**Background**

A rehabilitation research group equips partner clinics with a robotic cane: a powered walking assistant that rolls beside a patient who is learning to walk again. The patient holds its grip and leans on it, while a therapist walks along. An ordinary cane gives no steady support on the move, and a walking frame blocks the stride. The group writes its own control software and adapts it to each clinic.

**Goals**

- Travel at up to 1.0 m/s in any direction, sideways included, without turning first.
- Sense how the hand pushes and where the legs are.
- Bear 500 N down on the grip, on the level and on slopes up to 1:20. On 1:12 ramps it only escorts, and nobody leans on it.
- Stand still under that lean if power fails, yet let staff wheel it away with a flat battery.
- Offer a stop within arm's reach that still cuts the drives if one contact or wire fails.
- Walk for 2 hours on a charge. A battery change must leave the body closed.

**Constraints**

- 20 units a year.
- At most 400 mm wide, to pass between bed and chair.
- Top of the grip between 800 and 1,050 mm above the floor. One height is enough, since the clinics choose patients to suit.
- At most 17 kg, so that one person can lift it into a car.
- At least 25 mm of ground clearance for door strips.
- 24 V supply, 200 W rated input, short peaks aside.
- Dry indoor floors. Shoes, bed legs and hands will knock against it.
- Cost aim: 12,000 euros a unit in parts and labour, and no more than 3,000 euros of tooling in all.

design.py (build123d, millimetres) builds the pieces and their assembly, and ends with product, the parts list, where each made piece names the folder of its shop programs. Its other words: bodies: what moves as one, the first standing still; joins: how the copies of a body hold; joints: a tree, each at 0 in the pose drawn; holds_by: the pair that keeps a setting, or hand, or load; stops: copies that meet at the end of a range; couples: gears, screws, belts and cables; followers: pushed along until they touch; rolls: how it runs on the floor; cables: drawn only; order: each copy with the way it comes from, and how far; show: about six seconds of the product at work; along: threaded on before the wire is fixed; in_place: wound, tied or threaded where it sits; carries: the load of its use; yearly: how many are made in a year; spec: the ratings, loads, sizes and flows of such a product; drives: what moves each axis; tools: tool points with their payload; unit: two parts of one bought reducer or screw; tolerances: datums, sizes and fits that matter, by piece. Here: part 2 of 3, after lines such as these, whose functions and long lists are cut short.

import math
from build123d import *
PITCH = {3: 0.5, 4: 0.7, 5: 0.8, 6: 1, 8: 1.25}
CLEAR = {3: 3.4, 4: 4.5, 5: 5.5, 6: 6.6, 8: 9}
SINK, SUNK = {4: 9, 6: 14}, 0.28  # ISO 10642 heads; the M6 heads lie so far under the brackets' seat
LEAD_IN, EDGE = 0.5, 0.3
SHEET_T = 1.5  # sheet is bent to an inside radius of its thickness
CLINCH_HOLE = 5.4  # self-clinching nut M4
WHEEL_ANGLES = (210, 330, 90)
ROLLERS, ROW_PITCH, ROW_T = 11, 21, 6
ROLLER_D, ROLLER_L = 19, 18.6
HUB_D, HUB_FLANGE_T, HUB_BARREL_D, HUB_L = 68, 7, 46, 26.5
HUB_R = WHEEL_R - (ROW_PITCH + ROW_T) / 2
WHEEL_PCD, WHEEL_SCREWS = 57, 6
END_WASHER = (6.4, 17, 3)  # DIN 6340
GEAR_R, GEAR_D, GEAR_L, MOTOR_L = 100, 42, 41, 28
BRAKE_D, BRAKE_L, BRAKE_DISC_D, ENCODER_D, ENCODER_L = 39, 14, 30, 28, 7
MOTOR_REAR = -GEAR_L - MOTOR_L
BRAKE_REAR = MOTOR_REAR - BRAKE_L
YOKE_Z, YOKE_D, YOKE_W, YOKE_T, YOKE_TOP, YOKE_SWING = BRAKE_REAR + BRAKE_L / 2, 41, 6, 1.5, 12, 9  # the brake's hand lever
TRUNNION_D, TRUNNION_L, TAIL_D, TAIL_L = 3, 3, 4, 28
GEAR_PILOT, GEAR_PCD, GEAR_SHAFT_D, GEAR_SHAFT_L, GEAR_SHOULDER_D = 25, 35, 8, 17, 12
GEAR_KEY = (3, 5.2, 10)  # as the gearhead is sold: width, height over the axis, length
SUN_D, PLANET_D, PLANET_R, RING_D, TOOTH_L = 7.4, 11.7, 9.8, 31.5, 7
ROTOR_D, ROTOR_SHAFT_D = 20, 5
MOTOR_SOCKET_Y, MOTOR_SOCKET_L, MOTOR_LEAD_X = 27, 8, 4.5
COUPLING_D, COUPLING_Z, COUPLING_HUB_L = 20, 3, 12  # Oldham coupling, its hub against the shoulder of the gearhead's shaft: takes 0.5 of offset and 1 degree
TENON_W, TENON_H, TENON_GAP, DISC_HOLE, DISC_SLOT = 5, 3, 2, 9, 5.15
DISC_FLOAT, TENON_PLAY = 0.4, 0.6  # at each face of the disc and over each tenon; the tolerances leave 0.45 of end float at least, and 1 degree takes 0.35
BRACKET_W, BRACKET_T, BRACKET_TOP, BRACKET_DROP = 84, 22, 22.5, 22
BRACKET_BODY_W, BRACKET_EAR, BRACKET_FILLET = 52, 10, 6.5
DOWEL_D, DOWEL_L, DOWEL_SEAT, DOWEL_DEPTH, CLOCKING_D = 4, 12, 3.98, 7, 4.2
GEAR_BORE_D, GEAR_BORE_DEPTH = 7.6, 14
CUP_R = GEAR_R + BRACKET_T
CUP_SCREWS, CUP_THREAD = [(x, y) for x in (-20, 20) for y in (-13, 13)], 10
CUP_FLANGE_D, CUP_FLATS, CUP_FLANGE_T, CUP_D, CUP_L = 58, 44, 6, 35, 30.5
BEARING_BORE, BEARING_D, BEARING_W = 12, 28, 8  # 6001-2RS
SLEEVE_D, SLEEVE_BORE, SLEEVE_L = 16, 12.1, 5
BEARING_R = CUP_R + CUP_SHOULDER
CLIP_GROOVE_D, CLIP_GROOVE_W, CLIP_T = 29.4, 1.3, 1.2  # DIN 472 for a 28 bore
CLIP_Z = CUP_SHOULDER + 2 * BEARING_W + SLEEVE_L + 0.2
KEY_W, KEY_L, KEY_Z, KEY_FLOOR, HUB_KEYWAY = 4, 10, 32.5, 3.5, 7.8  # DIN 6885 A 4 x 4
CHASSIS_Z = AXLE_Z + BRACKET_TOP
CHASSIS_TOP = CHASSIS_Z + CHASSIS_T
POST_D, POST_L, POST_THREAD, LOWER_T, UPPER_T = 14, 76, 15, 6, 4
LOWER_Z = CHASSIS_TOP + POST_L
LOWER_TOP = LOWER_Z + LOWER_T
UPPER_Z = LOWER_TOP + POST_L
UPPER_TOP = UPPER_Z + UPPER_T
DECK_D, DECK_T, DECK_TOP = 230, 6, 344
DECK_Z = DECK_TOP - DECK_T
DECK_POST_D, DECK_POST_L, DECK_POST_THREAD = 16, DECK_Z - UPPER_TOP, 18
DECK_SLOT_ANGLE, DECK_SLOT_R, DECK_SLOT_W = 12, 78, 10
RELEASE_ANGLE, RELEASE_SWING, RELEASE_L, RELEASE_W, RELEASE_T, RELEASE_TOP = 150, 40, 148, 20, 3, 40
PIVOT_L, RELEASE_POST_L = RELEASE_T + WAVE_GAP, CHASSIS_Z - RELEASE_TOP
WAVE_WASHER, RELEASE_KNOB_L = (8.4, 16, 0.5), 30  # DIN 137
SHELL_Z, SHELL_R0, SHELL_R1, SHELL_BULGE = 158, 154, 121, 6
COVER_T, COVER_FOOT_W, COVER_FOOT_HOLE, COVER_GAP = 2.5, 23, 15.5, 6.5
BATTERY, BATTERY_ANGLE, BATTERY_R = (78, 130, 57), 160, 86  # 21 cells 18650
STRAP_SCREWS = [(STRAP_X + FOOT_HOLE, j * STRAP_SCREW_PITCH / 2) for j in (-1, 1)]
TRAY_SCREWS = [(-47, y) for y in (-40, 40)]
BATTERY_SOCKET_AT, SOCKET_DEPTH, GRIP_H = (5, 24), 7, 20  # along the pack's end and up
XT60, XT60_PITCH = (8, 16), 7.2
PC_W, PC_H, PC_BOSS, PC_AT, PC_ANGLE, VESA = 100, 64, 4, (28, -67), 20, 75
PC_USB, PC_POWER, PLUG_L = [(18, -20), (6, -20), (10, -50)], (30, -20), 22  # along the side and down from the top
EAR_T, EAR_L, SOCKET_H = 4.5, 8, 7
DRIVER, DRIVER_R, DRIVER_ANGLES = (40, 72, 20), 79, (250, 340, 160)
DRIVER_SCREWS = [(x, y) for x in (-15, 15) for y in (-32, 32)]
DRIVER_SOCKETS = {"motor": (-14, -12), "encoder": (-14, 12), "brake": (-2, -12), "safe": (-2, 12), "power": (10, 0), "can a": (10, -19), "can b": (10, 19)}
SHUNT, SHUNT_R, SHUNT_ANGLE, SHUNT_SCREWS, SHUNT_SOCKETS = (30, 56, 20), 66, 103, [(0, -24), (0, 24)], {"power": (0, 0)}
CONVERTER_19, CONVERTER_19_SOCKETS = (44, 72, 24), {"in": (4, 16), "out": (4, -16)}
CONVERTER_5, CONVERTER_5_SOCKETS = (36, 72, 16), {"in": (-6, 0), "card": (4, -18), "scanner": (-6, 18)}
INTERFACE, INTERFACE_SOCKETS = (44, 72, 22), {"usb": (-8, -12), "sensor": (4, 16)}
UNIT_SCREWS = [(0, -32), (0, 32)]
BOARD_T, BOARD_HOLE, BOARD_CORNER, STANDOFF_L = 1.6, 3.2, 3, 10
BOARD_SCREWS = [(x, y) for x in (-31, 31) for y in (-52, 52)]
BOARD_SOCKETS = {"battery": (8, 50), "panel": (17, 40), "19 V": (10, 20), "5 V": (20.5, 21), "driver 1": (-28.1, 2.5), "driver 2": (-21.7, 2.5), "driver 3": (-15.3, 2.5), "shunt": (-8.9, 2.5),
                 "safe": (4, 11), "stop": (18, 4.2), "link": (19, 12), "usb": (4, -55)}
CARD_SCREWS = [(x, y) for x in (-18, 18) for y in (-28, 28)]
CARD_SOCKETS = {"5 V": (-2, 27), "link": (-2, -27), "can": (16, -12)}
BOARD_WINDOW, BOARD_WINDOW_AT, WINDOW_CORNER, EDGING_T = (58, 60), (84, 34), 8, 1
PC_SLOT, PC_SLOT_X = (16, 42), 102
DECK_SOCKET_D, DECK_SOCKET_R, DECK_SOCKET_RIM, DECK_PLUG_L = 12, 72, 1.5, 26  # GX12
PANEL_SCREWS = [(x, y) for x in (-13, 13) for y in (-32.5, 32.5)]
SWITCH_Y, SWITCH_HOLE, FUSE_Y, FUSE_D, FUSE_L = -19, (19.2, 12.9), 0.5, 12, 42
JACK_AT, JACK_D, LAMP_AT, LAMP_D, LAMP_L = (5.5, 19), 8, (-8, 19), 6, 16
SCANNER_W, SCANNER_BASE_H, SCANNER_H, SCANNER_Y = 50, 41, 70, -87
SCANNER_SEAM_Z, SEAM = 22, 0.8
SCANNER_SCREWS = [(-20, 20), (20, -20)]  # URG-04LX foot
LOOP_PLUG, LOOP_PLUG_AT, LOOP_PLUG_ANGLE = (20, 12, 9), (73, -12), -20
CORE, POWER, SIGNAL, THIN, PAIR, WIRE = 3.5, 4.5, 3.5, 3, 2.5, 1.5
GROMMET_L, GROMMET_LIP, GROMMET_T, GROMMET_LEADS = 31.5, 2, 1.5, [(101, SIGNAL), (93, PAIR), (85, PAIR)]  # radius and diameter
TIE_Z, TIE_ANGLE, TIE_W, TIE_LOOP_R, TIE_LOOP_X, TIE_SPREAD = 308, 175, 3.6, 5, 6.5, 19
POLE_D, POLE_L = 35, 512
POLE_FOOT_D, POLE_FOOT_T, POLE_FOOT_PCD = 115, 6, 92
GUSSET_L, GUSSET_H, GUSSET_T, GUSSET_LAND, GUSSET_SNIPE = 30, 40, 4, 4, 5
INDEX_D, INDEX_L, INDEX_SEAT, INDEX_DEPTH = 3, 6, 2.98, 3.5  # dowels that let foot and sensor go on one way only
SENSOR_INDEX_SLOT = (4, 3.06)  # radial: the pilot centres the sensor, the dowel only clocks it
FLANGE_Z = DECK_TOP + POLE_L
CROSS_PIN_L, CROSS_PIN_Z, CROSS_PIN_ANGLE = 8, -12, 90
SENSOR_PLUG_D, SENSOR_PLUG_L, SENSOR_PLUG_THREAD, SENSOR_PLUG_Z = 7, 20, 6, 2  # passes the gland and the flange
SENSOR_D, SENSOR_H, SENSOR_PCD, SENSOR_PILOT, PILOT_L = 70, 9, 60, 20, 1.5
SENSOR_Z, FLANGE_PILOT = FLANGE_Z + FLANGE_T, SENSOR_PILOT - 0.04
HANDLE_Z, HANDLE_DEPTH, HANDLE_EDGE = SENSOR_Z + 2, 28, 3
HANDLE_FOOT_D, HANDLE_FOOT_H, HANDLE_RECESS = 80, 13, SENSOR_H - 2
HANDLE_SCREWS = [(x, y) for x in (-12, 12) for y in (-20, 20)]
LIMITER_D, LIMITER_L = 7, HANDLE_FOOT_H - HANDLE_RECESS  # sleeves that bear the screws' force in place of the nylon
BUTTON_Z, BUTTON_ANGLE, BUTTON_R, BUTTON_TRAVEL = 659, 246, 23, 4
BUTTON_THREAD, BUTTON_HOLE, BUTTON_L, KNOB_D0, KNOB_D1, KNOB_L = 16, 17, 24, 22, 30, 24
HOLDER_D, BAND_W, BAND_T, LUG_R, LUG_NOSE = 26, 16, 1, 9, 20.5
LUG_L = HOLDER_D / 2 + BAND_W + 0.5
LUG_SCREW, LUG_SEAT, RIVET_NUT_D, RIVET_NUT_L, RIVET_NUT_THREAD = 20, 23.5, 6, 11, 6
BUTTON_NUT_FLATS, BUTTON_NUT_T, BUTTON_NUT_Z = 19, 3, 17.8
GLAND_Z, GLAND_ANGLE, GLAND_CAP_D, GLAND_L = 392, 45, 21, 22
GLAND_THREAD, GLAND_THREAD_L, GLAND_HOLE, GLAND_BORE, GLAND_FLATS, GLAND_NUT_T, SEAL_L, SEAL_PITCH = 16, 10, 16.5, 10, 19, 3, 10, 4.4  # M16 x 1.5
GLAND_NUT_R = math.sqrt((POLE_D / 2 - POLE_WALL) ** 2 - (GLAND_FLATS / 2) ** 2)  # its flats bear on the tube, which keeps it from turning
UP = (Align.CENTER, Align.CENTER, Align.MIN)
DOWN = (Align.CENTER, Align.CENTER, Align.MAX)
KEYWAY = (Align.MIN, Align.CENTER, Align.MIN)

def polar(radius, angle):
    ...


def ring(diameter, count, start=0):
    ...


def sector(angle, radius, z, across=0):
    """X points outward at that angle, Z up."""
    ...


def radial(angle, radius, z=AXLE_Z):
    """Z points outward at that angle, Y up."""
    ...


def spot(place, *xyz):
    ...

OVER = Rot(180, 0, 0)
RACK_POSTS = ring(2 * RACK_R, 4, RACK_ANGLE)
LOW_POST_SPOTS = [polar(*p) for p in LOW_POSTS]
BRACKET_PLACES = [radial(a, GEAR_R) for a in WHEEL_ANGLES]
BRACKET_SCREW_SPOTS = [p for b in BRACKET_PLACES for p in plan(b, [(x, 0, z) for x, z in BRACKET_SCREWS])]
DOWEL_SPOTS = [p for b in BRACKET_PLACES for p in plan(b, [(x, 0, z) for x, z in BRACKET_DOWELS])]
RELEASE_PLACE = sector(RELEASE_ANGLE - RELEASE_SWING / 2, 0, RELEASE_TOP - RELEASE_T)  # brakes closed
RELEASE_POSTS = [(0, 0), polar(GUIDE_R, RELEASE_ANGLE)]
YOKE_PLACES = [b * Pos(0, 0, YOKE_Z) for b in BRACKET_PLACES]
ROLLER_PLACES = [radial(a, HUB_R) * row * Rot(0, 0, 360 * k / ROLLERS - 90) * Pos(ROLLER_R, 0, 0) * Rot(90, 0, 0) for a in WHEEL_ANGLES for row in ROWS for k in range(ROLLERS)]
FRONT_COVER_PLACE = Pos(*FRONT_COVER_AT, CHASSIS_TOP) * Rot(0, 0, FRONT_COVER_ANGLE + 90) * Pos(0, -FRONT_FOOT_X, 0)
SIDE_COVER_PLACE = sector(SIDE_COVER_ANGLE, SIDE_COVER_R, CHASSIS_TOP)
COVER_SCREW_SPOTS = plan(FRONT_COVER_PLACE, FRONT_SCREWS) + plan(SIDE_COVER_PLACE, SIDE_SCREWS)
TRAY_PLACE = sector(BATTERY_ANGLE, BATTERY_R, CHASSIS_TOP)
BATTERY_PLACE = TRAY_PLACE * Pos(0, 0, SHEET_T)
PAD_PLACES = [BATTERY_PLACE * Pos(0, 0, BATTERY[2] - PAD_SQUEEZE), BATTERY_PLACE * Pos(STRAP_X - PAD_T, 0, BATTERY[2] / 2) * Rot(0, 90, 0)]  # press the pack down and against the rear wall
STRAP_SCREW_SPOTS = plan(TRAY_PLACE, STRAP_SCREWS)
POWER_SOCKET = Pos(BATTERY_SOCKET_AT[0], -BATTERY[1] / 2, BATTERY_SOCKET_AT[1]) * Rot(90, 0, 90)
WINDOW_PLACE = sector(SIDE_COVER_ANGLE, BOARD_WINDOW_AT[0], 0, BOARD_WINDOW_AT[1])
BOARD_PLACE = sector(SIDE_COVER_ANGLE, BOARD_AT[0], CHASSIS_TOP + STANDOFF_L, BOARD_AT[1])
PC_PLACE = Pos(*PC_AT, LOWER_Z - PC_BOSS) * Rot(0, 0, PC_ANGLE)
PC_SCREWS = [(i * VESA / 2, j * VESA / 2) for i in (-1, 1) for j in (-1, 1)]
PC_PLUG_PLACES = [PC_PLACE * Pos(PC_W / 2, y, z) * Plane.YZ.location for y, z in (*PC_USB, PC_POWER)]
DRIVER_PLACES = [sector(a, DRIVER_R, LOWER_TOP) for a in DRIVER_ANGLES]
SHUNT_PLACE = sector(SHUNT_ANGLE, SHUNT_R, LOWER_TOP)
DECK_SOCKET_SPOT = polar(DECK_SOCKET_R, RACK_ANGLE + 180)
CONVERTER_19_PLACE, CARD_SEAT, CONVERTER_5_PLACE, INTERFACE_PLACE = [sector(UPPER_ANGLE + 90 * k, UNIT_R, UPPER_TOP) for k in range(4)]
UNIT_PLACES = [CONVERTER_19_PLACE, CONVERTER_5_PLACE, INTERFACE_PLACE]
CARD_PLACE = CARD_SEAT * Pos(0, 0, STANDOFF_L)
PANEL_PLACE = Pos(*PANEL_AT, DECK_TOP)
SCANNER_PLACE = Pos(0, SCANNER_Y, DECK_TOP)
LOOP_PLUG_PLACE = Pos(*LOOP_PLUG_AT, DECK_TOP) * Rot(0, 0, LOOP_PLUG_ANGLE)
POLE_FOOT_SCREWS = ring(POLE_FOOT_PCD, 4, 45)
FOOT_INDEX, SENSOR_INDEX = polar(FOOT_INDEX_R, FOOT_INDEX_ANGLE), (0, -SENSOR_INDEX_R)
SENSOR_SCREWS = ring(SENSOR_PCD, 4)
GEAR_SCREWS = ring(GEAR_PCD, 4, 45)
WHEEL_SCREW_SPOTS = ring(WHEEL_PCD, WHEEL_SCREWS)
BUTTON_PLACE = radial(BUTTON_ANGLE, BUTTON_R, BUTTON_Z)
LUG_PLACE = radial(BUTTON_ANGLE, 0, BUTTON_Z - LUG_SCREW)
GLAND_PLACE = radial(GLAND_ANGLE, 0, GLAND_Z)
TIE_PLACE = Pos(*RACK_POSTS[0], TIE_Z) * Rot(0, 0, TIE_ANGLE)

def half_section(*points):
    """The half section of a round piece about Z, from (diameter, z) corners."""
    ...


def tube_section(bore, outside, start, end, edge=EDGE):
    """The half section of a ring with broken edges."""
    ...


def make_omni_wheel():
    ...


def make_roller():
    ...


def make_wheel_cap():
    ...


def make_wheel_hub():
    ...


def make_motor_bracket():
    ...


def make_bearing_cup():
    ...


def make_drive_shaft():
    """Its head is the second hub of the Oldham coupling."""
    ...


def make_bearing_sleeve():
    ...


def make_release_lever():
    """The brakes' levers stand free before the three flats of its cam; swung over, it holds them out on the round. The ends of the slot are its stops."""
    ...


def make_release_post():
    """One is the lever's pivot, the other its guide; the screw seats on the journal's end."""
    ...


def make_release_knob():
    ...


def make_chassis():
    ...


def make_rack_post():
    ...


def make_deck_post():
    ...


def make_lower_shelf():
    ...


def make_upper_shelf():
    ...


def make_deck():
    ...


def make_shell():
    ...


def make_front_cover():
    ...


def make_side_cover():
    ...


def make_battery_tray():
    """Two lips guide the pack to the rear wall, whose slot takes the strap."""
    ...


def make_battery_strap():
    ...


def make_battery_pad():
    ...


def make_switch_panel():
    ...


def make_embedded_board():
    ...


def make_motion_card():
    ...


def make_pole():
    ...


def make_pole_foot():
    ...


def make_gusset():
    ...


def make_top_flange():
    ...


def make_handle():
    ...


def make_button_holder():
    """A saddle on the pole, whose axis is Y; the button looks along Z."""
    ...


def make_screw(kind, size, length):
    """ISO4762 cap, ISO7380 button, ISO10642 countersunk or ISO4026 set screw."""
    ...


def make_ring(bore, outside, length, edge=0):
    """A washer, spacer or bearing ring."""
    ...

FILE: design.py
def make_nut(size, flats, height):
    with BuildPart() as nut:
        with BuildSketch():
            RegularPolygon(flats / 2, 6, major_radius=False)
            Circle(size / 2, mode=Mode.SUBTRACT)
        extrude(amount=height)
    return nut.part


def make_lock_nut():
    with BuildPart() as nut:
        add(make_nut(6, 10, 5.2))
        revolve(half_section((6, 5.2), (9.4, 5.2), (8, 7), (6, 7)), Axis.Z)
    return nut.part


def make_clinch_nut():
    with BuildPart() as nut:
        revolve(half_section((4, -0.9), (CLINCH_HOLE, -0.9), (CLINCH_HOLE, 0), (7.9, 0), (7.9, 2), (4, 2)), Axis.Z)
    return nut.part


def make_rivet_nut():
    with BuildPart() as nut:  # drawn without the bulge that setting raises behind the wall
        revolve(half_section((4, -RIVET_NUT_L), (RIVET_NUT_D, -RIVET_NUT_L), (RIVET_NUT_D, 0), (RIVET_NUT_D + 1, 0), (RIVET_NUT_D + 1, 0.5), (4, 0.5)), Axis.Z)
    return nut.part


def make_dowel(diameter, length):
    with BuildPart() as dowel:
        Cylinder(diameter / 2, length, align=UP)
        chamfer(dowel.edges().filter_by(GeomType.CIRCLE), 0.3)
    return dowel.part


def make_bearing_outer():
    with BuildPart() as outer:
        revolve(tube_section(23.5, BEARING_D, 0, BEARING_W), Axis.Z)
        revolve(tube_section(17.2, 24.5, 0.4, BEARING_W - 0.4, 0), Axis.Z)  # balls and seals
    return outer.part


def make_circlip():
    with BuildPart() as clip:
        with BuildSketch():
            Circle(CLIP_GROOVE_D / 2)
            with Locations((0, 0.5)):
                Circle(12.3, mode=Mode.SUBTRACT)
            Rectangle(5, CLIP_GROOVE_D, align=(Align.CENTER, Align.MIN), mode=Mode.SUBTRACT)
            with Locations((-4.2, 11.6), (4.2, 11.6)):
                Circle(2)
                Circle(0.9, mode=Mode.SUBTRACT)
        extrude(amount=CLIP_T)
    return clip.part


def make_hub_key():
    with BuildPart() as key:
        with BuildSketch(Plane.YZ):
            SlotOverall(KEY_L, KEY_W, rotation=90)
        extrude(amount=KEY_W)
    return key.part


# The bought gearmotor: z = 0 is the face of its gearhead

def make_gearhead():
    with BuildPart() as housing:
        revolve(half_section(
            (12, -GEAR_L), (GEAR_D - 1, -GEAR_L), (GEAR_D, 0.5 - GEAR_L), (GEAR_D, 0), (GEAR_PILOT - 0.03, 0), (GEAR_PILOT - 0.03, 2), (GEAR_SHOULDER_D + 0.04, 2),
            (GEAR_SHOULDER_D + 0.04, -12.8), (RING_D, -12.8), (RING_D, 3 - GEAR_L), (12, 3 - GEAR_L)), Axis.Z)
        with Locations(*GEAR_SCREWS):
            Hole(4 / 2, 8)
    return housing.part


def planet_stage(z):
    """Three planets from z upward on their carrier."""
    with BuildPart() as stage:  # the planets have no teeth, and are one piece with the carrier
        with Locations(*[(*p, z) for p in ring(2 * PLANET_R, 3)]):
            Cylinder(PLANET_D / 2, TOOTH_L, align=UP)
            Cylinder(2, TOOTH_L + 1, align=UP)
        with Locations((0, 0, z + TOOTH_L + 0.5)):
            Cylinder(RING_D / 2 - 1, 4.25, align=UP)
    return stage.part


def make_first_stage():
    with BuildPart() as stage:
        add(planet_stage(3.5 - GEAR_L))
        with Locations((0, 0, 15 - GEAR_L)):
            Cylinder(SUN_D / 2, TOOTH_L + 0.5, align=UP)
            Cylinder(1.5, TOOTH_L + 4.5, align=UP)
    return stage.part


def make_output_stage():
    with BuildPart() as stage:
        add(planet_stage(16.25 - GEAR_L))
        with Locations((0, 0, -13)):
            Cylinder(GEAR_SHAFT_D / 2 - 0.01, GEAR_SHAFT_L + 13, align=UP)
            Cylinder(GEAR_SHOULDER_D / 2, COUPLING_Z + 13, align=UP)
        with Locations((0, 0, 15 - GEAR_L)):
            Cylinder(1.52, TOOTH_L + 4.7, align=UP, mode=Mode.SUBTRACT)
        with Locations((0, 0, COUPLING_Z + 1)):
            Box(GEAR_KEY[1], GEAR_KEY[0] - 0.02, GEAR_KEY[2], align=KEYWAY)
    return stage.part


def make_motor_stator():
    front, rear, bore = -GEAR_L, MOTOR_REAR, ROTOR_SHAFT_D + 0.04
    with BuildPart() as stator:
        revolve(half_section((bore, rear), (GEAR_D, rear), (GEAR_D, front), (bore, front), (bore, front - 4), (ROTOR_D + 1, front - 4), (ROTOR_D + 1, rear + 4), (bore, rear + 4)), Axis.Z)
    return stator.part


def make_motor_rotor():
    with BuildPart() as rotor:
        for diameter, z, length in ((ROTOR_SHAFT_D, BRAKE_REAR - 4, BRAKE_L + MOTOR_L + 8), (ROTOR_D, MOTOR_REAR + 4.2, MOTOR_L - 8.4), (SUN_D, 3.5 - GEAR_L, TOOTH_L),
                                    (BRAKE_DISC_D, MOTOR_REAR - 4, 2), (ENCODER_D - 6, BRAKE_REAR - 3.5, 1)):  # shaft, magnets, sun, friction disc, code disc
            with Locations((0, 0, z)):
                Cylinder(diameter / 2, length, align=UP)
    return rotor.part


def make_brake():
    """Springs clamp the rotor's friction disc until the coil is fed or the hand lever is pushed; the box takes the leads of motor and brake."""
    with BuildPart() as brake:  # drawn released, with armature and springs as one with the magnet
        with Locations((0, 0, BRAKE_REAR)):
            Cylinder(BRAKE_D / 2, BRAKE_L, align=UP)
            Box(18, MOTOR_SOCKET_Y, MOTOR_SOCKET_L, align=(Align.CENTER, Align.MIN, Align.MIN))
        with Locations((YOKE_D / 2 + YOKE_T, YOKE_TOP, YOKE_Z + YOKE_W / 2)):  # the lever at rest holds this switch closed, in series with the coil
            Box(8, 6, 3.5, align=(Align.MAX, Align.MAX, Align.MIN))
        with Locations((0, 0, MOTOR_REAR - 3)):
            Cylinder(BRAKE_DISC_D / 2 + 1, 2.3, mode=Mode.SUBTRACT)
        Hole(ROTOR_SHAFT_D / 2 + 0.5)
        with Locations(*[Pos(i * BRAKE_D / 2, 0, YOKE_Z) * Rot(0, 90 * i, 0) for i in (-1, 1)]):
            Hole(TRUNNION_D / 2 + 0.04, TRUNNION_L)
    return brake.part


def make_brake_lever():
    """A yoke on two trunnions, which draw the armature back when its tail is pushed toward the motor."""
    with BuildPart() as lever:  # without the trunnions' cams
        with BuildSketch():
            for radius, mode in ((YOKE_D / 2 + YOKE_T, Mode.ADD), (YOKE_D / 2, Mode.SUBTRACT)):
                SlotCenterPoint((0, YOKE_D), (0, 0), 2 * radius, mode=mode)
            with Locations((0, YOKE_TOP)):
                Rectangle(2 * YOKE_D, 2 * YOKE_D, align=(Align.CENTER, Align.MAX), mode=Mode.INTERSECT)
        extrude(amount=YOKE_W / 2, both=True)
        with Locations(*[Pos(i * YOKE_D / 2) * Rot(0, 90 * i, 0) for i in (-1, 1)]):
            Cylinder(TRUNNION_D / 2, TRUNNION_L + 0.8, align=DOWN)
        with Locations(Pos(0, -TAIL_L) * Rot(-90, 0, 0)):
            Cylinder(TAIL_D / 2, TAIL_L - (YOKE_D + YOKE_T) / 2, align=UP)
    return lever.part


def make_encoder():
    with BuildPart() as encoder:
        with Locations((0, 0, BRAKE_REAR)):
            Cylinder(ENCODER_D / 2, ENCODER_L, align=DOWN)
            Box(10, ENCODER_D / 2 + 3, ENCODER_L, align=(Align.CENTER, Align.MIN, Align.MAX))
            Cylinder(ENCODER_D / 2 - 2, ENCODER_L - 2, align=DOWN, mode=Mode.SUBTRACT)
    return encoder.part


def make_coupling_hub():
    with BuildPart() as hub:
        revolve(tube_section(GEAR_SHAFT_D, COUPLING_D, 0, COUPLING_HUB_L + TENON_H, LEAD_IN), Axis.Z)
        with Locations(*[(i * (TENON_W + COUPLING_D) / 2, 0, COUPLING_HUB_L) for i in (-1, 1)]):
            Box(COUPLING_D, COUPLING_D, TENON_H, align=UP, mode=Mode.SUBTRACT)
        Box(GEAR_KEY[1] + 0.2, GEAR_KEY[0], COUPLING_HUB_L, align=KEYWAY, mode=Mode.SUBTRACT)
        with Locations((0, 0, COUPLING_HUB_L / 2)):
            Cylinder(4 / 2, COUPLING_D, rotation=(-90, 0, 0), align=UP, mode=Mode.SUBTRACT)
    return hub.part


def make_coupling_disc():
    """It floats between the two crossed tenons, which never reach the floors of its slots."""
    length = 2 * TENON_H + TENON_GAP
    with BuildPart() as disc:
        revolve(tube_section(DISC_HOLE, COUPLING_D, DISC_FLOAT, length - DISC_FLOAT), Axis.Z)
        Box(DISC_SLOT, 2 * COUPLING_D, TENON_H + TENON_PLAY, align=UP, mode=Mode.SUBTRACT)
        with Locations((0, 0, length)):
            Box(2 * COUPLING_D, DISC_SLOT, TENON_H + TENON_PLAY, align=DOWN, mode=Mode.SUBTRACT)
    return disc.part


# Bought electrics

def make_boxed_unit(size, screws, sockets):
    """A driver, converter or interface: a ribbed case with screw ears, and keyed plugs on top."""
    width, length, height = size
    with BuildPart() as unit:
        Box(width, length, EAR_T, align=UP)
        Box(width, length - 2 * EAR_L, height, align=UP)
        fillet(unit.edges().filter_by(Axis.Z), 1.5)
        with Locations(*[(i * width / 2, 0, z) for i in (-1, 1) for z in range(8, height - 2, 4)]):
            Box(3, length, 1.6, mode=Mode.SUBTRACT)
        with Locations(*[(*p, height) for p in sockets.values()]):
            Box(9, 14, SOCKET_H, align=UP)
        with Locations(*screws):
            Hole(CLEAR[3] / 2)
    return unit.part


def make_battery():
    with BuildPart() as battery:
        Box(*BATTERY, align=UP)
        fillet(battery.edges(), 4)
        with Locations(POWER_SOCKET):
            Box(XT60[0] - 0.04, XT60[1], SOCKET_DEPTH, align=DOWN, mode=Mode.SUBTRACT)
    return battery.part


def make_battery_plug():
    with BuildPart() as plug:
        with Locations((0, 0, -SOCKET_DEPTH)):
            Box(*XT60, SOCKET_DEPTH + GRIP_H, align=UP)
        chamfer(plug.edges().filter_by(Axis.Z).group_by(Axis.Y)[0], XT60[0] / 4)
    return plug.part


def make_deck_socket():
    d, rim = DECK_SOCKET_D, DECK_SOCKET_RIM
    with BuildPart() as socket:  # without pins and key
        revolve(half_section((0, -12), (9, -12), (9, -9), (d, -9), (d, 0), (d + 3, 0), (d + 3, rim), (d, rim), (d, rim + 6), (0, rim + 6)), Axis.Z)
    return socket.part


def make_deck_plug():
    d = DECK_SOCKET_D
    with BuildPart() as plug:
        revolve(half_section((d, 1), (d + 3, 1), (d + 3, 9), (d, 9), (d, DECK_PLUG_L - 6), (d - 2, DECK_PLUG_L), (0, DECK_PLUG_L), (0, 6), (d, 6)), Axis.Z)
    return plug.part


def make_sensor_plug():
    with BuildPart() as plug:
        revolve(half_section((0, -SENSOR_PLUG_L), (5, -SENSOR_PLUG_L), (SENSOR_PLUG_D, 6 - SENSOR_PLUG_L), (SENSOR_PLUG_D, 0), (SENSOR_PLUG_THREAD, 0), (SENSOR_PLUG_THREAD, 3), (0, 3)), Axis.Z)
    return plug.part


def make_battery_lamp():
    d = LAMP_D
    with BuildPart() as lamp:
        revolve(half_section((0, -LAMP_L), (d, -LAMP_L), (d, -5), (d + 1, -SHEET_T), (d, -SHEET_T), (d, 0), (d + 2, 0), (d + 2, 1), (5, 1), (4, 2.5), (0, 3)), Axis.Z)
    return lamp.part


def make_window_edging():
    with BuildPart() as edging:
        for grow, z, height, mode in ((0, 0, LOWER_T, Mode.ADD), (1.5, LOWER_T, EDGING_T, Mode.ADD), (0.5, -EDGING_T, EDGING_T, Mode.ADD), (-EDGING_T, -EDGING_T, LOWER_T + 2 * EDGING_T, Mode.SUBTRACT)):
            with BuildSketch(Plane.XY.offset(z)):
                RectangleRounded(BOARD_WINDOW[0] + 2 * grow, BOARD_WINDOW[1] + 2 * grow, WINDOW_CORNER + grow)
            extrude(amount=height, mode=mode)
    return edging.part


def make_computer():
    with BuildPart() as computer:
        Box(PC_W, PC_W, PC_H, align=DOWN)
        fillet(computer.edges().filter_by(Axis.Z), 5)
        with Locations(*[(0, j * PC_W / 2, -z) for j in (-1, 1) for z in range(8, PC_H - 4, 6)]):
            Box(PC_W - 16, 8, 3, mode=Mode.SUBTRACT)  # cooling fins
        with Locations(*[(PC_W / 2, y, z) for y, z in PC_USB]):
            Box(18, 4.46, 12, mode=Mode.SUBTRACT)  # USB A, between the shell's springs
        with Locations(Pos(PC_W / 2, *PC_POWER) * Plane.YZ.location):
            Hole(5.5 / 2, 9)
        with Locations(*PC_SCREWS):
            Cylinder(5, PC_BOSS, align=UP)
            Hole(4 / 2, PC_BOSS)  # VESA 75
    return computer.part


def make_usb_plug():
    with BuildPart() as plug:
        Box(8, 15, PLUG_L, align=UP)
        fillet(plug.edges().filter_by(Axis.Z), 2)
        Box(4.5, 12, 8.5, align=DOWN)
    return plug.part


def make_power_plug():
    with BuildPart() as plug:
        revolve(half_section((0, -8.5), (5.5, -8.5), (5.5, 0), (10, 0), (10, PLUG_L - 6), (6, PLUG_L), (0, PLUG_L)), Axis.Z)
    return plug.part


def make_scanner():
    with BuildPart() as scanner:
        Box(SCANNER_W, SCANNER_W, SCANNER_BASE_H, align=UP)
        fillet(scanner.edges().filter_by(Axis.Z), 4)
        chamfer(scanner.faces().sort_by(Axis.Z)[-1].edges(), 2)
        with BuildSketch(Plane.XY.offset(SCANNER_SEAM_Z)):  # the housing's seam
            Rectangle(2 * SCANNER_W, 2 * SCANNER_W)
            RectangleRounded(SCANNER_W - SEAM, SCANNER_W - SEAM, 4, mode=Mode.SUBTRACT)
        extrude(amount=SEAM, mode=Mode.SUBTRACT)
        revolve(half_section((0, SCANNER_BASE_H), (44, SCANNER_BASE_H), (44, SCANNER_BASE_H + 3), (42, SCANNER_BASE_H + 4), (37, SCANNER_H - 5), (38, SCANNER_H - 5),
                             (38, SCANNER_H - 1.5), (35, SCANNER_H), (0, SCANNER_H)), Axis.Z)  # optical window and cap
        for width, z, height in ((34, 12, 15), (26, 31, 11)):  # recesses of type plate and warning plate
            with Locations((0, -SCANNER_W / 2, z)):
                Box(width, 1, height, mode=Mode.SUBTRACT)
        with Locations((-SCANNER_W / 2, -3, 10)):
            Box(8, 20, 9)  # plugs
        with Locations(*SCANNER_SCREWS):
            Hole(3 / 2, 6)
    return scanner.part


def make_force_sensor():
    with BuildPart() as sensor:
        revolve(half_section((0, SENSOR_PLUG_Z), (SENSOR_PILOT, SENSOR_PLUG_Z), (SENSOR_PILOT, 0), (SENSOR_D, 0), (SENSOR_D, SENSOR_H - 0.8), (55, SENSOR_H - 0.8), (55, SENSOR_H),
                             (SENSOR_PILOT, SENSOR_H), (SENSOR_PILOT, SENSOR_H - 2), (0, SENSOR_H - 2)), Axis.Z)
        with Locations(Pos(0, 0, SENSOR_PLUG_Z) * OVER):
            Hole(SENSOR_PLUG_THREAD / 2, 4)
        with BuildSketch():
            with Locations(SENSOR_INDEX):
                SlotOverall(*SENSOR_INDEX_SLOT, rotation=90)
        extrude(amount=4, mode=Mode.SUBTRACT)
        with Locations(*SENSOR_SCREWS, *[(*p, SENSOR_H) for p in HANDLE_SCREWS]):
            Hole(4 / 2, 7)
    return sensor.part


def make_stop_button():
    with BuildPart() as body:
        revolve(half_section((0, -BUTTON_L), (14.5, -BUTTON_L), (14.5, -9), (BUTTON_THREAD, -9), (BUTTON_THREAD, 0), (20, 0), (20, 3), (18, 4), (8.1, 4), (8.1, -4),
                             (11, -4), (11, -6.5 - BUTTON_TRAVEL), (0, -6.5 - BUTTON_TRAVEL)), Axis.Z)
    return body.part


def make_stop_knob():
    start = 4 + BUTTON_TRAVEL
    with BuildPart() as knob:
        revolve(half_section((0, -6), (10.5, -6), (10.5, -4), (8, -4), (8, start), (KNOB_D0, start), (KNOB_D1, start + KNOB_L - 4), (KNOB_D1, start + KNOB_L), (0, start + KNOB_L)), Axis.Z)
        fillet(knob.edges().filter_by(GeomType.CIRCLE).sort_by(Axis.Z)[-1], 2)
    return knob.part


def band(radius, nose_radius, nose_x):
    """The section of a strap round a tube at the origin and round what it holds beside it."""
    lean = math.degrees(math.acos((radius - nose_radius) / nose_x))
    with BuildSketch() as section:
        for grow, mode in ((BAND_T, Mode.ADD), (0, Mode.SUBTRACT)):
            (a, b), (c, d) = polar(radius + grow, lean), polar(nose_radius + grow, lean)
            with BuildLine():
                ThreePointArc((a, b), (-radius - grow, 0), (a, -b))
                Line((a, -b), (nose_x + c, -d))
                ThreePointArc((nose_x + c, -d), (nose_x + nose_radius + grow, 0), (nose_x + c, d))
                Line((nose_x + c, d), (a, b))
            make_face(mode=mode)
    return section.sketch


def make_button_strap():
    with BuildPart() as strap:
        extrude(band(POLE_D / 2, LUG_R, LUG_NOSE), BAND_W, dir=(0, 0, 1))
    return strap.part


def make_cable_tie():
    with BuildPart() as tie:
        extrude(band(DECK_POST_D / 2, TIE_LOOP_R, TIE_LOOP_X), TIE_W, dir=(0, 0, 1))
        with Locations((0, (DECK_POST_D + BAND_T) / 2, TIE_W / 2)):
            Box(5, 4, TIE_W + 2, align=(Align.CENTER, Align.MIN, Align.CENTER))  # head
    return tie.part


def make_cable_gland():
    """Its cap squeezes a slit seal onto both leads."""
    with BuildPart() as gland:  # body, seal and cap as one, drawn tight
        revolve(half_section((GLAND_BORE, -GLAND_THREAD_L), (GLAND_THREAD, -GLAND_THREAD_L), (GLAND_THREAD, 5.5), (GLAND_CAP_D, 5.5), (GLAND_CAP_D, GLAND_L - 6), (GLAND_CAP_D - 2, GLAND_L - 2),
                             (GLAND_CAP_D - 6, GLAND_L), (0, GLAND_L), (0, GLAND_L - SEAL_L), (GLAND_BORE, GLAND_L - SEAL_L)), Axis.Z)
        add(make_nut(GLAND_BORE, GLAND_FLATS, 3.5))
        with Locations(*[(i * SEAL_PITCH / 2, 0, GLAND_L) for i in (-1, 1)]):
            Hole(SIGNAL / 2)
    return gland.part


def make_slot_grommet():
    """It is slit to each hole; the deck's slot closes it on the leads, and the shell's lug keeps it in."""
    with BuildPart() as grommet:  # drawn squeezed, with its slits shut
        for grow, z, height in ((GROMMET_LIP, -GROMMET_T, GROMMET_T), (0, 0, DECK_T), (GROMMET_LIP, DECK_T, GROMMET_T)):
            with BuildSketch(Plane.XY.offset(z)):
                with Locations((DECK_SLOT_R - grow, 0)):
                    SlotOverall(2 * GROMMET_L, DECK_SLOT_W + 2 * grow, align=(Align.MIN, Align.CENTER))
                    Rectangle(GROMMET_L + grow, 2 * DECK_SLOT_W, align=(Align.MIN, Align.CENTER), mode=Mode.INTERSECT)
            extrude(amount=height)
        for radius, diameter in GROMMET_LEADS:
            with Locations((radius, 0)):
                Hole(diameter / 2)
    return grommet.part


def make_loop_plug():
    with BuildPart() as plug:
        Box(*LOOP_PLUG, align=UP)
        chamfer(plug.edges().filter_by(Axis.Z), 2)
        with Locations((3, 0, LOOP_PLUG[2])):
            Box(10, 4, 2, align=UP)  # latch
    return plug.part


def make_main_switch():
    with BuildPart() as switch:
        Box(19, 12.7, 11, align=DOWN)
        Box(7.8, 4.8, 17, align=DOWN)
        Box(21, 15, 2, align=UP)
        with BuildSketch(Plane.XZ):
            Polygon((-8, 2), (8, 2), (8, 5), (0, 3.2), (-8, 3), align=None)
        extrude(amount=5, both=True)
        with BuildSketch(Plane.XZ):  # snap wings
            Polygon((-10, -SHEET_T), (-9.5, -7), (9.5, -7), (10, -SHEET_T), align=None)
        extrude(amount=3, both=True)
    return switch.part


def make_fuse_holder():
    with BuildPart() as holder:
        revolve(half_section((0, -FUSE_L), (10, -FUSE_L), (10, -10), (FUSE_D, -10), (FUSE_D, 0), (15, 0), (15, 2), (12, 2), (11, 6), (0, 6)), Axis.Z)
        with Locations((0, 0, 6)):
            Box(9, 1.2, 3, mode=Mode.SUBTRACT)
    return holder.part


def make_charge_socket():
    with BuildPart() as socket:
        revolve(half_section((0, -13), (6.5, -13), (6.5, -8), (JACK_D, -8), (JACK_D, 0), (10, 0), (10, 2), (5.6, 2), (5.6, -7), (2, -7), (2, 1), (0, 1)), Axis.Z)
    return socket.part


# Screws: name, standard, size, length and places; the thread lock is of medium strength, and can be undone

def on(place, points, z, turn=Location()):
    return [place * Pos(x, y, z) * turn for x, y in points]


WORLD = Location()

SCREWS = {
    "Gearhead screw, thread lock": ("ISO4762", 4, 14, [s for b in BRACKET_PLACES for s in on(b, GEAR_SCREWS, BRACKET_T - GEAR_BORE_DEPTH)]),
    "Coupling screw, thread lock": ("ISO4026", 4, 5, [b * Pos(0, GEAR_SHAFT_D / 2 + 5, COUPLING_Z + COUPLING_HUB_L / 2) * Rot(-90, 0, 0) for b in BRACKET_PLACES]),
    "Cup screw, thread lock": ("ISO4762", 4, 14, [s for b in BRACKET_PLACES for s in on(b, CUP_SCREWS, BRACKET_T + CUP_FLANGE_T)]),
    "Bracket screw, thread lock": ("ISO4762", 5, 16, on(WORLD, BRACKET_SCREW_SPOTS, CHASSIS_Z - BRACKET_EAR, OVER)),
    "Wheel screw, thread lock": ("ISO7380", 4, 35, [s for a in WHEEL_ANGLES for s in on(radial(a, HUB_R), WHEEL_SCREW_SPOTS, ROW_PITCH + ROW_T + SHEET_T)]),
    "Hub screw, thread lock": ("ISO7380", 5, 12, [radial(a, HUB_R + HUB_L + END_WASHER[2]) for a in WHEEL_ANGLES]),
    "Chassis screw, thread lock": ("ISO10642", 6, 16, on(WORLD, LOW_POST_SPOTS, CHASSIS_Z + SUNK, OVER) + on(WORLD, RELEASE_POSTS, CHASSIS_TOP - SUNK)),
    "Release screw, thread lock": ("ISO7380", 5, 12, on(WORLD, RELEASE_POSTS, RELEASE_TOP - PIVOT_L - END_WASHER[2], OVER) + on(RELEASE_PLACE, [(RELEASE_L, 0)], 0, OVER)),
    "Shelf screw, thread lock": ("ISO7380", 6, 16, on(WORLD, LOW_POST_SPOTS, LOWER_TOP) + on(WORLD, RACK_POSTS, LOWER_Z, OVER)),
    "Post stud, thread lock": ("ISO4026", 6, 30, on(WORLD, RACK_POSTS, UPPER_TOP + 13)),
    "Deck screw, thread lock": ("ISO7380", 8, 20, on(WORLD, RACK_POSTS, DECK_TOP)),
    "Cover screw": ("ISO7380", 4, 12, on(WORLD, COVER_SCREW_SPOTS, CHASSIS_Z, OVER)),
    "Tray screw, thread lock": ("ISO7380", 4, 8, on(TRAY_PLACE, TRAY_SCREWS, SHEET_T)),
    "Strap screw": ("ISO7380", 4, 12, on(WORLD, STRAP_SCREW_SPOTS, CHASSIS_Z, OVER)),
    "Board screw": ("ISO7380", 3, 16, on(BOARD_PLACE, BOARD_SCREWS, BOARD_T) + on(CARD_PLACE, CARD_SCREWS, BOARD_T)),
    "Computer screw": ("ISO10642", 4, 12, on(PC_PLACE, PC_SCREWS, PC_BOSS + LOWER_T)),
    "Unit screw": ("ISO7380", 3, 8, [s for d in DRIVER_PLACES for s in on(d, DRIVER_SCREWS, EAR_T)] + on(SHUNT_PLACE, SHUNT_SCREWS, EAR_T) + [s for u in UNIT_PLACES for s in on(u, UNIT_SCREWS, EAR_T)]),
    "Panel screw": ("ISO7380", 3, 6, on(PANEL_PLACE, PANEL_SCREWS, SHEET_T)),
    "Scanner screw": ("ISO7380", 3, 10, on(SCANNER_PLACE, SCANNER_SCREWS, -DECK_T, OVER)),
    "Foot screw": ("ISO7380", 6, 20, on(WORLD, POLE_FOOT_SCREWS, DECK_TOP + POLE_FOOT_T)),
    "Sensor screw, thread lock": ("ISO10642", 4, 10, on(WORLD, SENSOR_SCREWS, FLANGE_Z, OVER)),
    "Handle screw, thread lock": ("ISO7380", 4, 12, on(WORLD, HANDLE_SCREWS, HANDLE_Z + HANDLE_FOOT_H + 0.8)),
    "Holder screw, thread lock": ("ISO7380", 4, 16, [LUG_PLACE * Pos(0, 0, LUG_SEAT)]),
}


def copies(piece, places):
    return [place * piece for place in places]


def screws(name):
    *size, places = SCREWS[name]
    return copies(make_screw(*size), places)


def on_axles(*radii):
    return [radial(a, r) for a in WHEEL_ANGLES for r in radii]


if __name__ == "__main__":
    bearing_places = on_axles(BEARING_R, BEARING_R + BEARING_W + SLEEVE_L)
    panel_face = PANEL_PLACE * Pos(0, 0, SHEET_T)
    assembly = Compound(children=[
        Pos(0, 0, CHASSIS_Z) * make_chassis(),  # Chassis-1
        *copies(make_motor_bracket(), BRACKET_PLACES),  # Motor bracket
        *copies(make_dowel(DOWEL_D, DOWEL_L), on(WORLD, DOWEL_SPOTS, CHASSIS_Z - DOWEL_L / 2)),  # Bracket dowel
        *copies(make_gearhead(), BRACKET_PLACES),  # Gearhead
        *copies(make_first_stage(), BRACKET_PLACES),  # First planet stage
        *copies(make_output_stage(), BRACKET_PLACES),  # Output planet stage
        *copies(make_motor_stator(), BRACKET_PLACES),  # Motor stator
        *copies(make_motor_rotor(), BRACKET_PLACES),  # Motor rotor
        *copies(make_brake(), BRACKET_PLACES),  # Brake
        *copies(make_brake_lever(), YOKE_PLACES),  # Brake lever
        *copies(make_encoder(), BRACKET_PLACES),  # Encoder
        *copies(make_coupling_hub(), on_axles(GEAR_R + COUPLING_Z)),  # Coupling hub
        *copies(make_coupling_disc(), on_axles(GEAR_R + COUPLING_Z + COUPLING_HUB_L)),  # Coupling disc
        *copies(make_bearing_cup(), on_axles(CUP_R)),  # Bearing cup
        *copies(make_bearing_outer(), bearing_places),  # Bearing outer ring
        *copies(make_ring(BEARING_BORE, 17.1, BEARING_W, 0.3), bearing_places),  # Bearing inner ring
        *copies(make_bearing_sleeve(), [b * Pos(0, 0, BEARING_W) for b in bearing_places]),  # Bearing sleeve
        *copies(make_circlip(), on_axles(CUP_R + CLIP_Z + 0.05)),  # Circlip
        *copies(make_drive_shaft(), on_axles(BEARING_R)),  # Drive shaft
        *copies(make_hub_key(), [p * Pos(KEY_FLOOR, 0, KEY_Z) for p in on_axles(BEARING_R)]),  # Hub key
        *copies(make_wheel_hub(), on_axles(HUB_R)),  # Wheel hub
        *copies(make_omni_wheel(), on_axles(HUB_R)),  # Omni wheel
        *copies(make_wheel_cap(), on_axles(HUB_R + ROW_PITCH + ROW_T)),  # Wheel cap
        *copies(make_ring(*END_WASHER), on_axles(HUB_R + HUB_L)),  # Hub washer
        *copies(make_roller(), ROLLER_PLACES),  # Roller
        *copies(make_release_post(), on(WORLD, RELEASE_POSTS, RELEASE_TOP)),  # Release post
        RELEASE_PLACE * make_release_lever(),  # Release lever-1
        RELEASE_PLACE * Pos(RELEASE_L, 0, RELEASE_T) * make_release_knob(),  # Release knob-1
        Pos(0, 0, RELEASE_TOP - PIVOT_L) * make_ring(*WAVE_WASHER),  # Wave washer-1
        *copies(make_ring(*END_WASHER), on(WORLD, RELEASE_POSTS, RELEASE_TOP - PIVOT_L, OVER)),  # Release washer
        *copies(make_rack_post(), on(WORLD, LOW_POST_SPOTS, CHASSIS_TOP) + on(WORLD, RACK_POSTS, LOWER_TOP)),  # Rack post
        *copies(make_deck_post(), on(WORLD, RACK_POSTS, UPPER_TOP)),  # Deck post
        Pos(0, 0, LOWER_Z) * make_lower_shelf(),  # Lower shelf-1
        Pos(0, 0, LOWER_Z) * WINDOW_PLACE * make_window_edging(),  # Window edging-1
        Pos(0, 0, UPPER_Z) * make_upper_shelf(),  # Upper shelf-1
        Pos(0, 0, DECK_Z) * make_deck(),  # Deck-1
        Pos(0, 0, SHELL_Z) * make_shell(),  # Shell-1
        FRONT_COVER_PLACE * make_front_cover(),  # Front cover-1
        SIDE_COVER_PLACE * make_side_cover(),  # Side cover-1
        TRAY_PLACE * make_battery_tray(),  # Battery tray-1
        BATTERY_PLACE * make_battery(),  # Battery-1
        BATTERY_PLACE * make_battery_strap(),  # Battery strap-1
        *copies(make_battery_pad(), PAD_PLACES),  # Battery pad
        BATTERY_PLACE * POWER_SOCKET * make_battery_plug(),  # Battery plug-1
        *copies(make_clinch_nut(), on(WORLD, COVER_SCREW_SPOTS, CHASSIS_TOP + COVER_T) + on(BATTERY_PLACE, STRAP_SCREWS, SHEET_T)),  # Clinch nut
        PC_PLACE * make_computer(),  # Industrial PC-1
        *copies(make_usb_plug(), PC_PLUG_PLACES[:-1]),  # USB plug
        PC_PLUG_PLACES[-1] * make_power_plug(),  # Power plug-1
        BOARD_PLACE * make_embedded_board(),  # Embedded board-1
        CARD_PLACE * make_motion_card(),  # Motion card-1
        *copies(make_ring(3.2, 6, STANDOFF_L), on(BOARD_PLACE, BOARD_SCREWS, -STANDOFF_L) + on(CARD_SEAT, CARD_SCREWS, 0)),  # Board spacer
        *copies(make_boxed_unit(DRIVER, DRIVER_SCREWS, DRIVER_SOCKETS), DRIVER_PLACES),  # Motor driver
        SHUNT_PLACE * make_boxed_unit(SHUNT, SHUNT_SCREWS, SHUNT_SOCKETS),  # Shunt regulator-1
        CONVERTER_19_PLACE * make_boxed_unit(CONVERTER_19, UNIT_SCREWS, CONVERTER_19_SOCKETS),  # Computer converter-1
        CONVERTER_5_PLACE * make_boxed_unit(CONVERTER_5, UNIT_SCREWS, CONVERTER_5_SOCKETS),  # Logic converter-1
        INTERFACE_PLACE * make_boxed_unit(INTERFACE, UNIT_SCREWS, INTERFACE_SOCKETS),  # Sensor interface-1
        Pos(*DECK_SOCKET_SPOT, UPPER_TOP) * make_deck_socket(),  # Deck socket-1
        Pos(*DECK_SOCKET_SPOT, UPPER_Z) * OVER * make_nut(DECK_SOCKET_D, 15, 3),  # Deck socket nut-1
        Pos(*DECK_SOCKET_SPOT, UPPER_TOP + DECK_SOCKET_RIM) * make_deck_plug(),  # Deck plug-1
        PANEL_PLACE * make_switch_panel(),  # Switch panel-1
        panel_face * Pos(0, SWITCH_Y) * make_main_switch(),  # Main switch-1
        panel_face * Pos(0, FUSE_Y) * make_fuse_holder(),  # Fuse holder-1
        panel_face * Pos(*JACK_AT) * make_charge_socket(),  # Charge socket-1
        panel_face * Pos(*LAMP_AT) * make_battery_lamp(),  # Battery lamp-1
        PANEL_PLACE * Pos(0, FUSE_Y) * OVER * make_nut(FUSE_D, 15, 3),  # Fuse holder nut-1
        PANEL_PLACE * Pos(*JACK_AT) * OVER * make_nut(JACK_D, 13, 4),  # Socket nut-1
        SCANNER_PLACE * make_scanner(),  # Laser scanner-1
        LOOP_PLUG_PLACE * make_loop_plug(),  # Stop loop plug-1
        Pos(0, 0, DECK_TOP) * make_pole(),  # Pole-1
        Pos(0, 0, DECK_TOP) * make_pole_foot(),  # Pole foot-1
        *copies(make_gusset(), [sector(90 * k, POLE_D / 2, DECK_TOP + POLE_FOOT_T, GUSSET_T / 2) * Plane.XZ.location for k in range(4)]),  # Gusset
        *copies(make_lock_nut(), on(WORLD, POLE_FOOT_SCREWS, DECK_Z, OVER)),  # Foot nut
        Pos(0, 0, FLANGE_Z) * make_top_flange(),  # Top flange-1
        radial(CROSS_PIN_ANGLE, POLE_D / 2 - CROSS_PIN_L, FLANGE_Z + CROSS_PIN_Z) * make_dowel(DOWEL_D, CROSS_PIN_L),  # Cross pin-1
        *copies(make_dowel(INDEX_D, INDEX_L), [Pos(*FOOT_INDEX, DECK_TOP - INDEX_DEPTH), Pos(*SENSOR_INDEX, SENSOR_Z - INDEX_DEPTH)]),  # Index pin
        Pos(0, 0, SENSOR_Z) * make_force_sensor(),  # Force sensor-1
        Pos(0, 0, SENSOR_Z + SENSOR_PLUG_Z) * make_sensor_plug(),  # Sensor plug-1
        Pos(0, 0, HANDLE_Z) * make_handle(),  # Handle-1
        *copies(make_ring(CLEAR[4], LIMITER_D, LIMITER_L), on(WORLD, HANDLE_SCREWS, HANDLE_Z + HANDLE_RECESS)),  # Handle sleeve
        *copies(make_ring(4.3, 9, 0.8), on(WORLD, HANDLE_SCREWS, HANDLE_Z + HANDLE_FOOT_H)),  # Handle washer
        radial(BUTTON_ANGLE, 0, BUTTON_Z) * make_button_holder(),  # Button holder-1
        sector(BUTTON_ANGLE, 0, BUTTON_Z - LUG_L) * make_button_strap(),  # Button strap-1
        radial(BUTTON_ANGLE, BUTTON_NUT_Z, BUTTON_Z) * make_nut(BUTTON_THREAD, BUTTON_NUT_FLATS, BUTTON_NUT_T),  # Button nut-1
        LUG_PLACE * Pos(0, 0, POLE_D / 2) * make_rivet_nut(),  # Rivet nut-1
        BUTTON_PLACE * make_stop_button(),  # Stop button-1
        BUTTON_PLACE * make_stop_knob(),  # Stop knob-1
        GLAND_PLACE * Pos(0, 0, POLE_D / 2) * make_cable_gland(),  # Cable gland-1
        GLAND_PLACE * Pos(0, 0, GLAND_NUT_R - GLAND_NUT_T) * Rot(0, 0, 90) * make_nut(GLAND_THREAD, GLAND_FLATS, GLAND_NUT_T),  # Gland nut-1
        sector(DECK_SLOT_ANGLE, 0, DECK_Z) * make_slot_grommet(),  # Slot grommet-1
        TIE_PLACE * make_cable_tie(),  # Cable tie-1
        *screws("Gearhead screw, thread lock"),  # Gearhead screw, thread lock
        *screws("Coupling screw, thread lock"),  # Coupling screw, thread lock
        *screws("Cup screw, thread lock"),  # Cup screw, thread lock
        *screws("Bracket screw, thread lock"),  # Bracket screw, thread lock
        *screws("Wheel screw, thread lock"),  # Wheel screw, thread lock
        *screws("Hub screw, thread lock"),  # Hub screw, thread lock
        *screws("Chassis screw, thread lock"),  # Chassis screw, thread lock
        *screws("Release screw, thread lock"),  # Release screw, thread lock
        *screws("Shelf screw, thread lock"),  # Shelf screw, thread lock
        *screws("Post stud, thread lock"),  # Post stud, thread lock
        *screws("Deck screw, thread lock"),  # Deck screw, thread lock
        *screws("Cover screw"),  # Cover screw
        *screws("Tray screw, thread lock"),  # Tray screw, thread lock
        *screws("Strap screw"),  # Strap screw
        *screws("Board screw"),  # Board screw
        *screws("Computer screw"),  # Computer screw
        *screws("Unit screw"),  # Unit screw
        *screws("Panel screw"),  # Panel screw
        *screws("Scanner screw"),  # Scanner screw
        *screws("Foot screw"),  # Foot screw
        *screws("Sensor screw, thread lock"),  # Sensor screw, thread lock
        *screws("Handle screw, thread lock"),  # Handle screw, thread lock
        *screws("Holder screw, thread lock"),  # Holder screw, thread lock
    ])


# The product's description

def some(name, first, count=1):
    """Names of count copies, after the first so many."""
    return [f"{name}-{first + k + 1}" for k in range(count)]


def share(name, index, count=1):
    """The copies that belong to the wheel or row of that index."""
    return some(name, index * count, count)


def rounded(vector):
    return [round(v, 4) for v in vector]


def axis_of(place):
    return rounded(place.z_axis.direction)


def put(names, way=(0, 0, 1), travel=40):
    return {"put": [names] if isinstance(names, str) else names, "from": rounded(way), "travel": travel}


def made(folder, material, finish):
    return {"folder": folder, "material": material, "finish": finish}


def bought(name, material, finish, grams, **more):
    return {"bought": name, "material": material, "finish": finish, "grams": grams, **more}


def thread(size, points, start, end, male=False, pitch=None):
    return [{"male": male, "d": size, "pitch": pitch or PITCH[size], "from": [x, y, start], "to": [x, y, end]} for x, y in points]


def lead(diameter, finish, *corners):
    """A lead on the frame through those corners, each bent to more than three diameters."""
    points = [Vector(c) for c in corners]
    ways = [(b - a).normalized() for a, b in zip(points, points[1:])]
    through = [(points[0], ways[0])]
    for corner, before, after in zip(points[1:], ways, ways[1:]):
        back = 3.4 * diameter * math.tan(math.radians(before.get_angle(after)) / 2)
        through += [(corner - before * back, before), (corner + after * back, after)]
    through.append((points[-1], ways[-1]))
    return {"d": diameter, "finish": finish, "through": [["frame", rounded(p), rounded(w)] for p, w in through]}


def at_height(point, z):
    return Vector(point.X, point.Y, z)


def hoop(diameter, finish, start, end, z, *via):
    """A lead that leaves start upright, runs level at z, and meets end upright."""
    return lead(diameter, finish, start, at_height(start, z), *[(*p, z) for p in via], at_height(end, z), end)


def with_nuts(sheet, *more):
    return {"group": sheet[:-2].lower(), "steps": [{"put": [sheet]}, put(CLINCHED[sheet], travel=10), *more]}


def wheel_steps(k):
    out = Vector(axis_of(BRACKET_PLACES[k]))
    steps = [{"put": share("Wheel hub", k)}, put(share("Omni wheel", k) + share("Roller", k, 2 * ROLLERS), out), put(share("Wheel cap", k), out),
             put(share("Wheel screw, thread lock", k, WHEEL_SCREWS), out, 45)]
    return [{"group": f"wheel {k + 1}", "steps": steps},
            put(share("Bearing sleeve", 2 * k + 1), out), put(share("Hub key", k), BRACKET_PLACES[k].x_axis.direction, 8), put(f"@wheel {k + 1}", out, 60),
            put(share("Hub washer", k), out, 15), put(share("Hub screw, thread lock", k), out, 25)]


def drive_steps(k):
    out = Vector(axis_of(BRACKET_PLACES[k]))
    bearing = lambda n: share("Bearing outer ring", n) + share("Bearing inner ring", n)
    cup = [{"put": share("Bearing cup", k)}, put(bearing(2 * k), out), put(share("Bearing sleeve", 2 * k), out), put(bearing(2 * k + 1), out),
           put(share("Circlip", k), out, 15), put(share("Drive shaft", k), -out, 60)]
    gearmotor = [{"put": [f"{part}-{k + 1}" for part in GEARMOTOR_PARTS]}, put(share("Coupling hub", k), out, 20), put(share("Coupling screw, thread lock", k), travel=10)]
    drive = [{"put": share("Motor bracket", k)}, {"group": f"gearmotor {k + 1}", "steps": gearmotor}, put(f"@gearmotor {k + 1}", -out),
             put(share("Gearhead screw, thread lock", k, 4), out), put(share("Coupling disc", k), out, 15),
             {"group": f"cup {k + 1}", "steps": cup}, put(f"@cup {k + 1}", out), put(share("Cup screw, thread lock", k, 4), out), put(share("Bracket dowel", k, 2), travel=15)]
    return [{"group": f"drive {k + 1}", "steps": drive}, put(f"@drive {k + 1}", BELOW), put(share("Bracket screw, thread lock", k, 4), BELOW, 25)]


def walk(distance, seconds):
    """The base leads the user; the rollers of each wheel share its sideways travel."""
    turn = lambda n: -math.degrees(distance * math.cos(math.radians(HEADING - WHEEL_ANGLES[n // (2 * ROLLERS)])) / (ROLLERS * ROLLER_D))
    return {"move": {"roll": distance, **{f"roller {n + 1}": round(turn(n)) for n in ALL_ROLLERS}}, "seconds": seconds}


HEADING = 60  # ahead of the user and to the healthy side
BELOW, OUT_OF_TRAY = (0, 0, -1), TRAY_PLACE.x_axis.direction
ALLOY, SHEET, WHITE = "aluminium 6061-T6", "aluminium 5052-H32", "#ecebdc paint"
GEARMOTOR = "brushless DC motor 42 mm 24 V 50 W 5200 rpm with planetary gearbox 26:1, spring-applied brake 0.05 N m 24 V 4 W with hand release and its switch, Hall sensors and encoder 500 lines"
GEARMOTOR_PARTS = ("Gearhead", "First planet stage", "Output planet stage", "Motor stator", "Motor rotor", "Brake", "Brake lever", "Encoder")
OMNI_WHEEL = "double omni wheel 127 mm, heavy duty, riveted aluminium plates, 22 urethane rubber rollers on bronze bushes and hardened 4 mm pins, 50 kg"
STOP_BUTTON = "emergency stop button 16 mm, latching, two normally closed contacts with positive opening, 30 V DC 3 A"
WHEELS, ALL_ROLLERS = range(len(WHEEL_ANGLES)), range(len(ROLLER_PLACES))
CLINCHED = {"Front cover-1": some("Clinch nut", 0, 2), "Side cover-1": some("Clinch nut", 2, 3), "Battery strap-1": some("Clinch nut", 5, 2)}
WHEEL_PARTS = {"Wheel hub": 1, "Omni wheel": 1, "Wheel cap": 1, "Wheel screw, thread lock": WHEEL_SCREWS, "Drive shaft": 1, "Hub key": 1, "Hub washer": 1, "Hub screw, thread lock": 1,
               "Bearing inner ring": 2, "Bearing sleeve": 2, "Coupling disc": 1, "Coupling hub": 1, "Coupling screw, thread lock": 1, "Output planet stage": 1}


def board(name, shift=0, z=BOARD_T):
    x, y = BOARD_SOCKETS[name]
    return spot(BOARD_PLACE, x + shift, y, z)


def card(name):
    return spot(CARD_PLACE, *CARD_SOCKETS[name], BOARD_T)


def driver(k, name):
    return spot(DRIVER_PLACES[k], *DRIVER_SOCKETS[name], DRIVER[2] + SOCKET_H)


def motor(k, side):
    return spot(BRACKET_PLACES[k], side * MOTOR_LEAD_X, MOTOR_SOCKET_Y, BRAKE_REAR + MOTOR_SOCKET_L / 2)


def encoder(k):
    return spot(BRACKET_PLACES[k], 0, ENCODER_D / 2 + 3, BRAKE_REAR - ENCODER_L / 2)


def converter_19(name):
    return spot(CONVERTER_19_PLACE, *CONVERTER_19_SOCKETS[name], CONVERTER_19[2] + SOCKET_H)


def converter_5(name):
    return spot(CONVERTER_5_PLACE, *CONVERTER_5_SOCKETS[name], CONVERTER_5[2] + SOCKET_H)


def interface(name):
    return spot(INTERFACE_PLACE, *INTERFACE_SOCKETS[name], INTERFACE[2] + SOCKET_H)


def battery_lead(finish, pole, z):
    """Out of the pack's plug, up, and round the post to the embedded board."""
    start, corner = [spot(BATTERY_PLACE * POWER_SOCKET, 0, pole * XT60_PITCH / 2, reach) for reach in (GRIP_H, GRIP_H + 14)]
    return lead(CORE, finish, start, corner, at_height(corner, z), (0, 128, z), *down_to(board("battery", -pole * XT60_PITCH / 2), z))


def panel_wire(pin, finish, z, end):
    """From that pin of the deck plug, through the service loop at z, to a terminal under the panel."""
    start = Vector(*DECK_SOCKET_SPOT, UPPER_TOP + DECK_SOCKET_RIM + DECK_PLUG_L) + Vector(polar(3, 60 * pin))
    return hoop(WIRE, finish, start, end, z, *SERVICE_LOOP)


def panel(x, y, depth):
    return spot(PANEL_PLACE, x, y, SHEET_T - depth)


def jack(x, y):
    return panel(JACK_AT[0] + x, JACK_AT[1] + y, 13)


def lamp(y):
    return panel(LAMP_AT[0], LAMP_AT[1] + y, LAMP_L)


def from_computer(k, z):
    """Out of that plug, and up through the lower shelf to z."""
    corner = spot(PC_PLUG_PLACES[k], 0, 0, PC_SLOT_X - PC_W / 2)
    return spot(PC_PLUG_PLACES[k], 0, 0, PLUG_L), corner, at_height(corner, z)


def down_to(point, z):
    return at_height(point, z), point


def to_scanner(x, y, z):
    """Up through the notch in the deck, and into the scanner's side."""
    corner = spot(SCANNER_PLACE, x, y, 10)
    return at_height(corner, z), corner, spot(SCANNER_PLACE, -SCANNER_W / 2 - 4, y, 10)


def deck_slot(radius, z):
    return Vector(*polar(radius, DECK_SLOT_ANGLE), z)


def through_gland(side, reach):
    """Down inside the pole, and out through one hole of the gland."""
    return [spot(GLAND_PLACE, side * SEAL_PITCH / 2, y, z) for y, z in ((120, -5), (0, -5), (0, reach))]
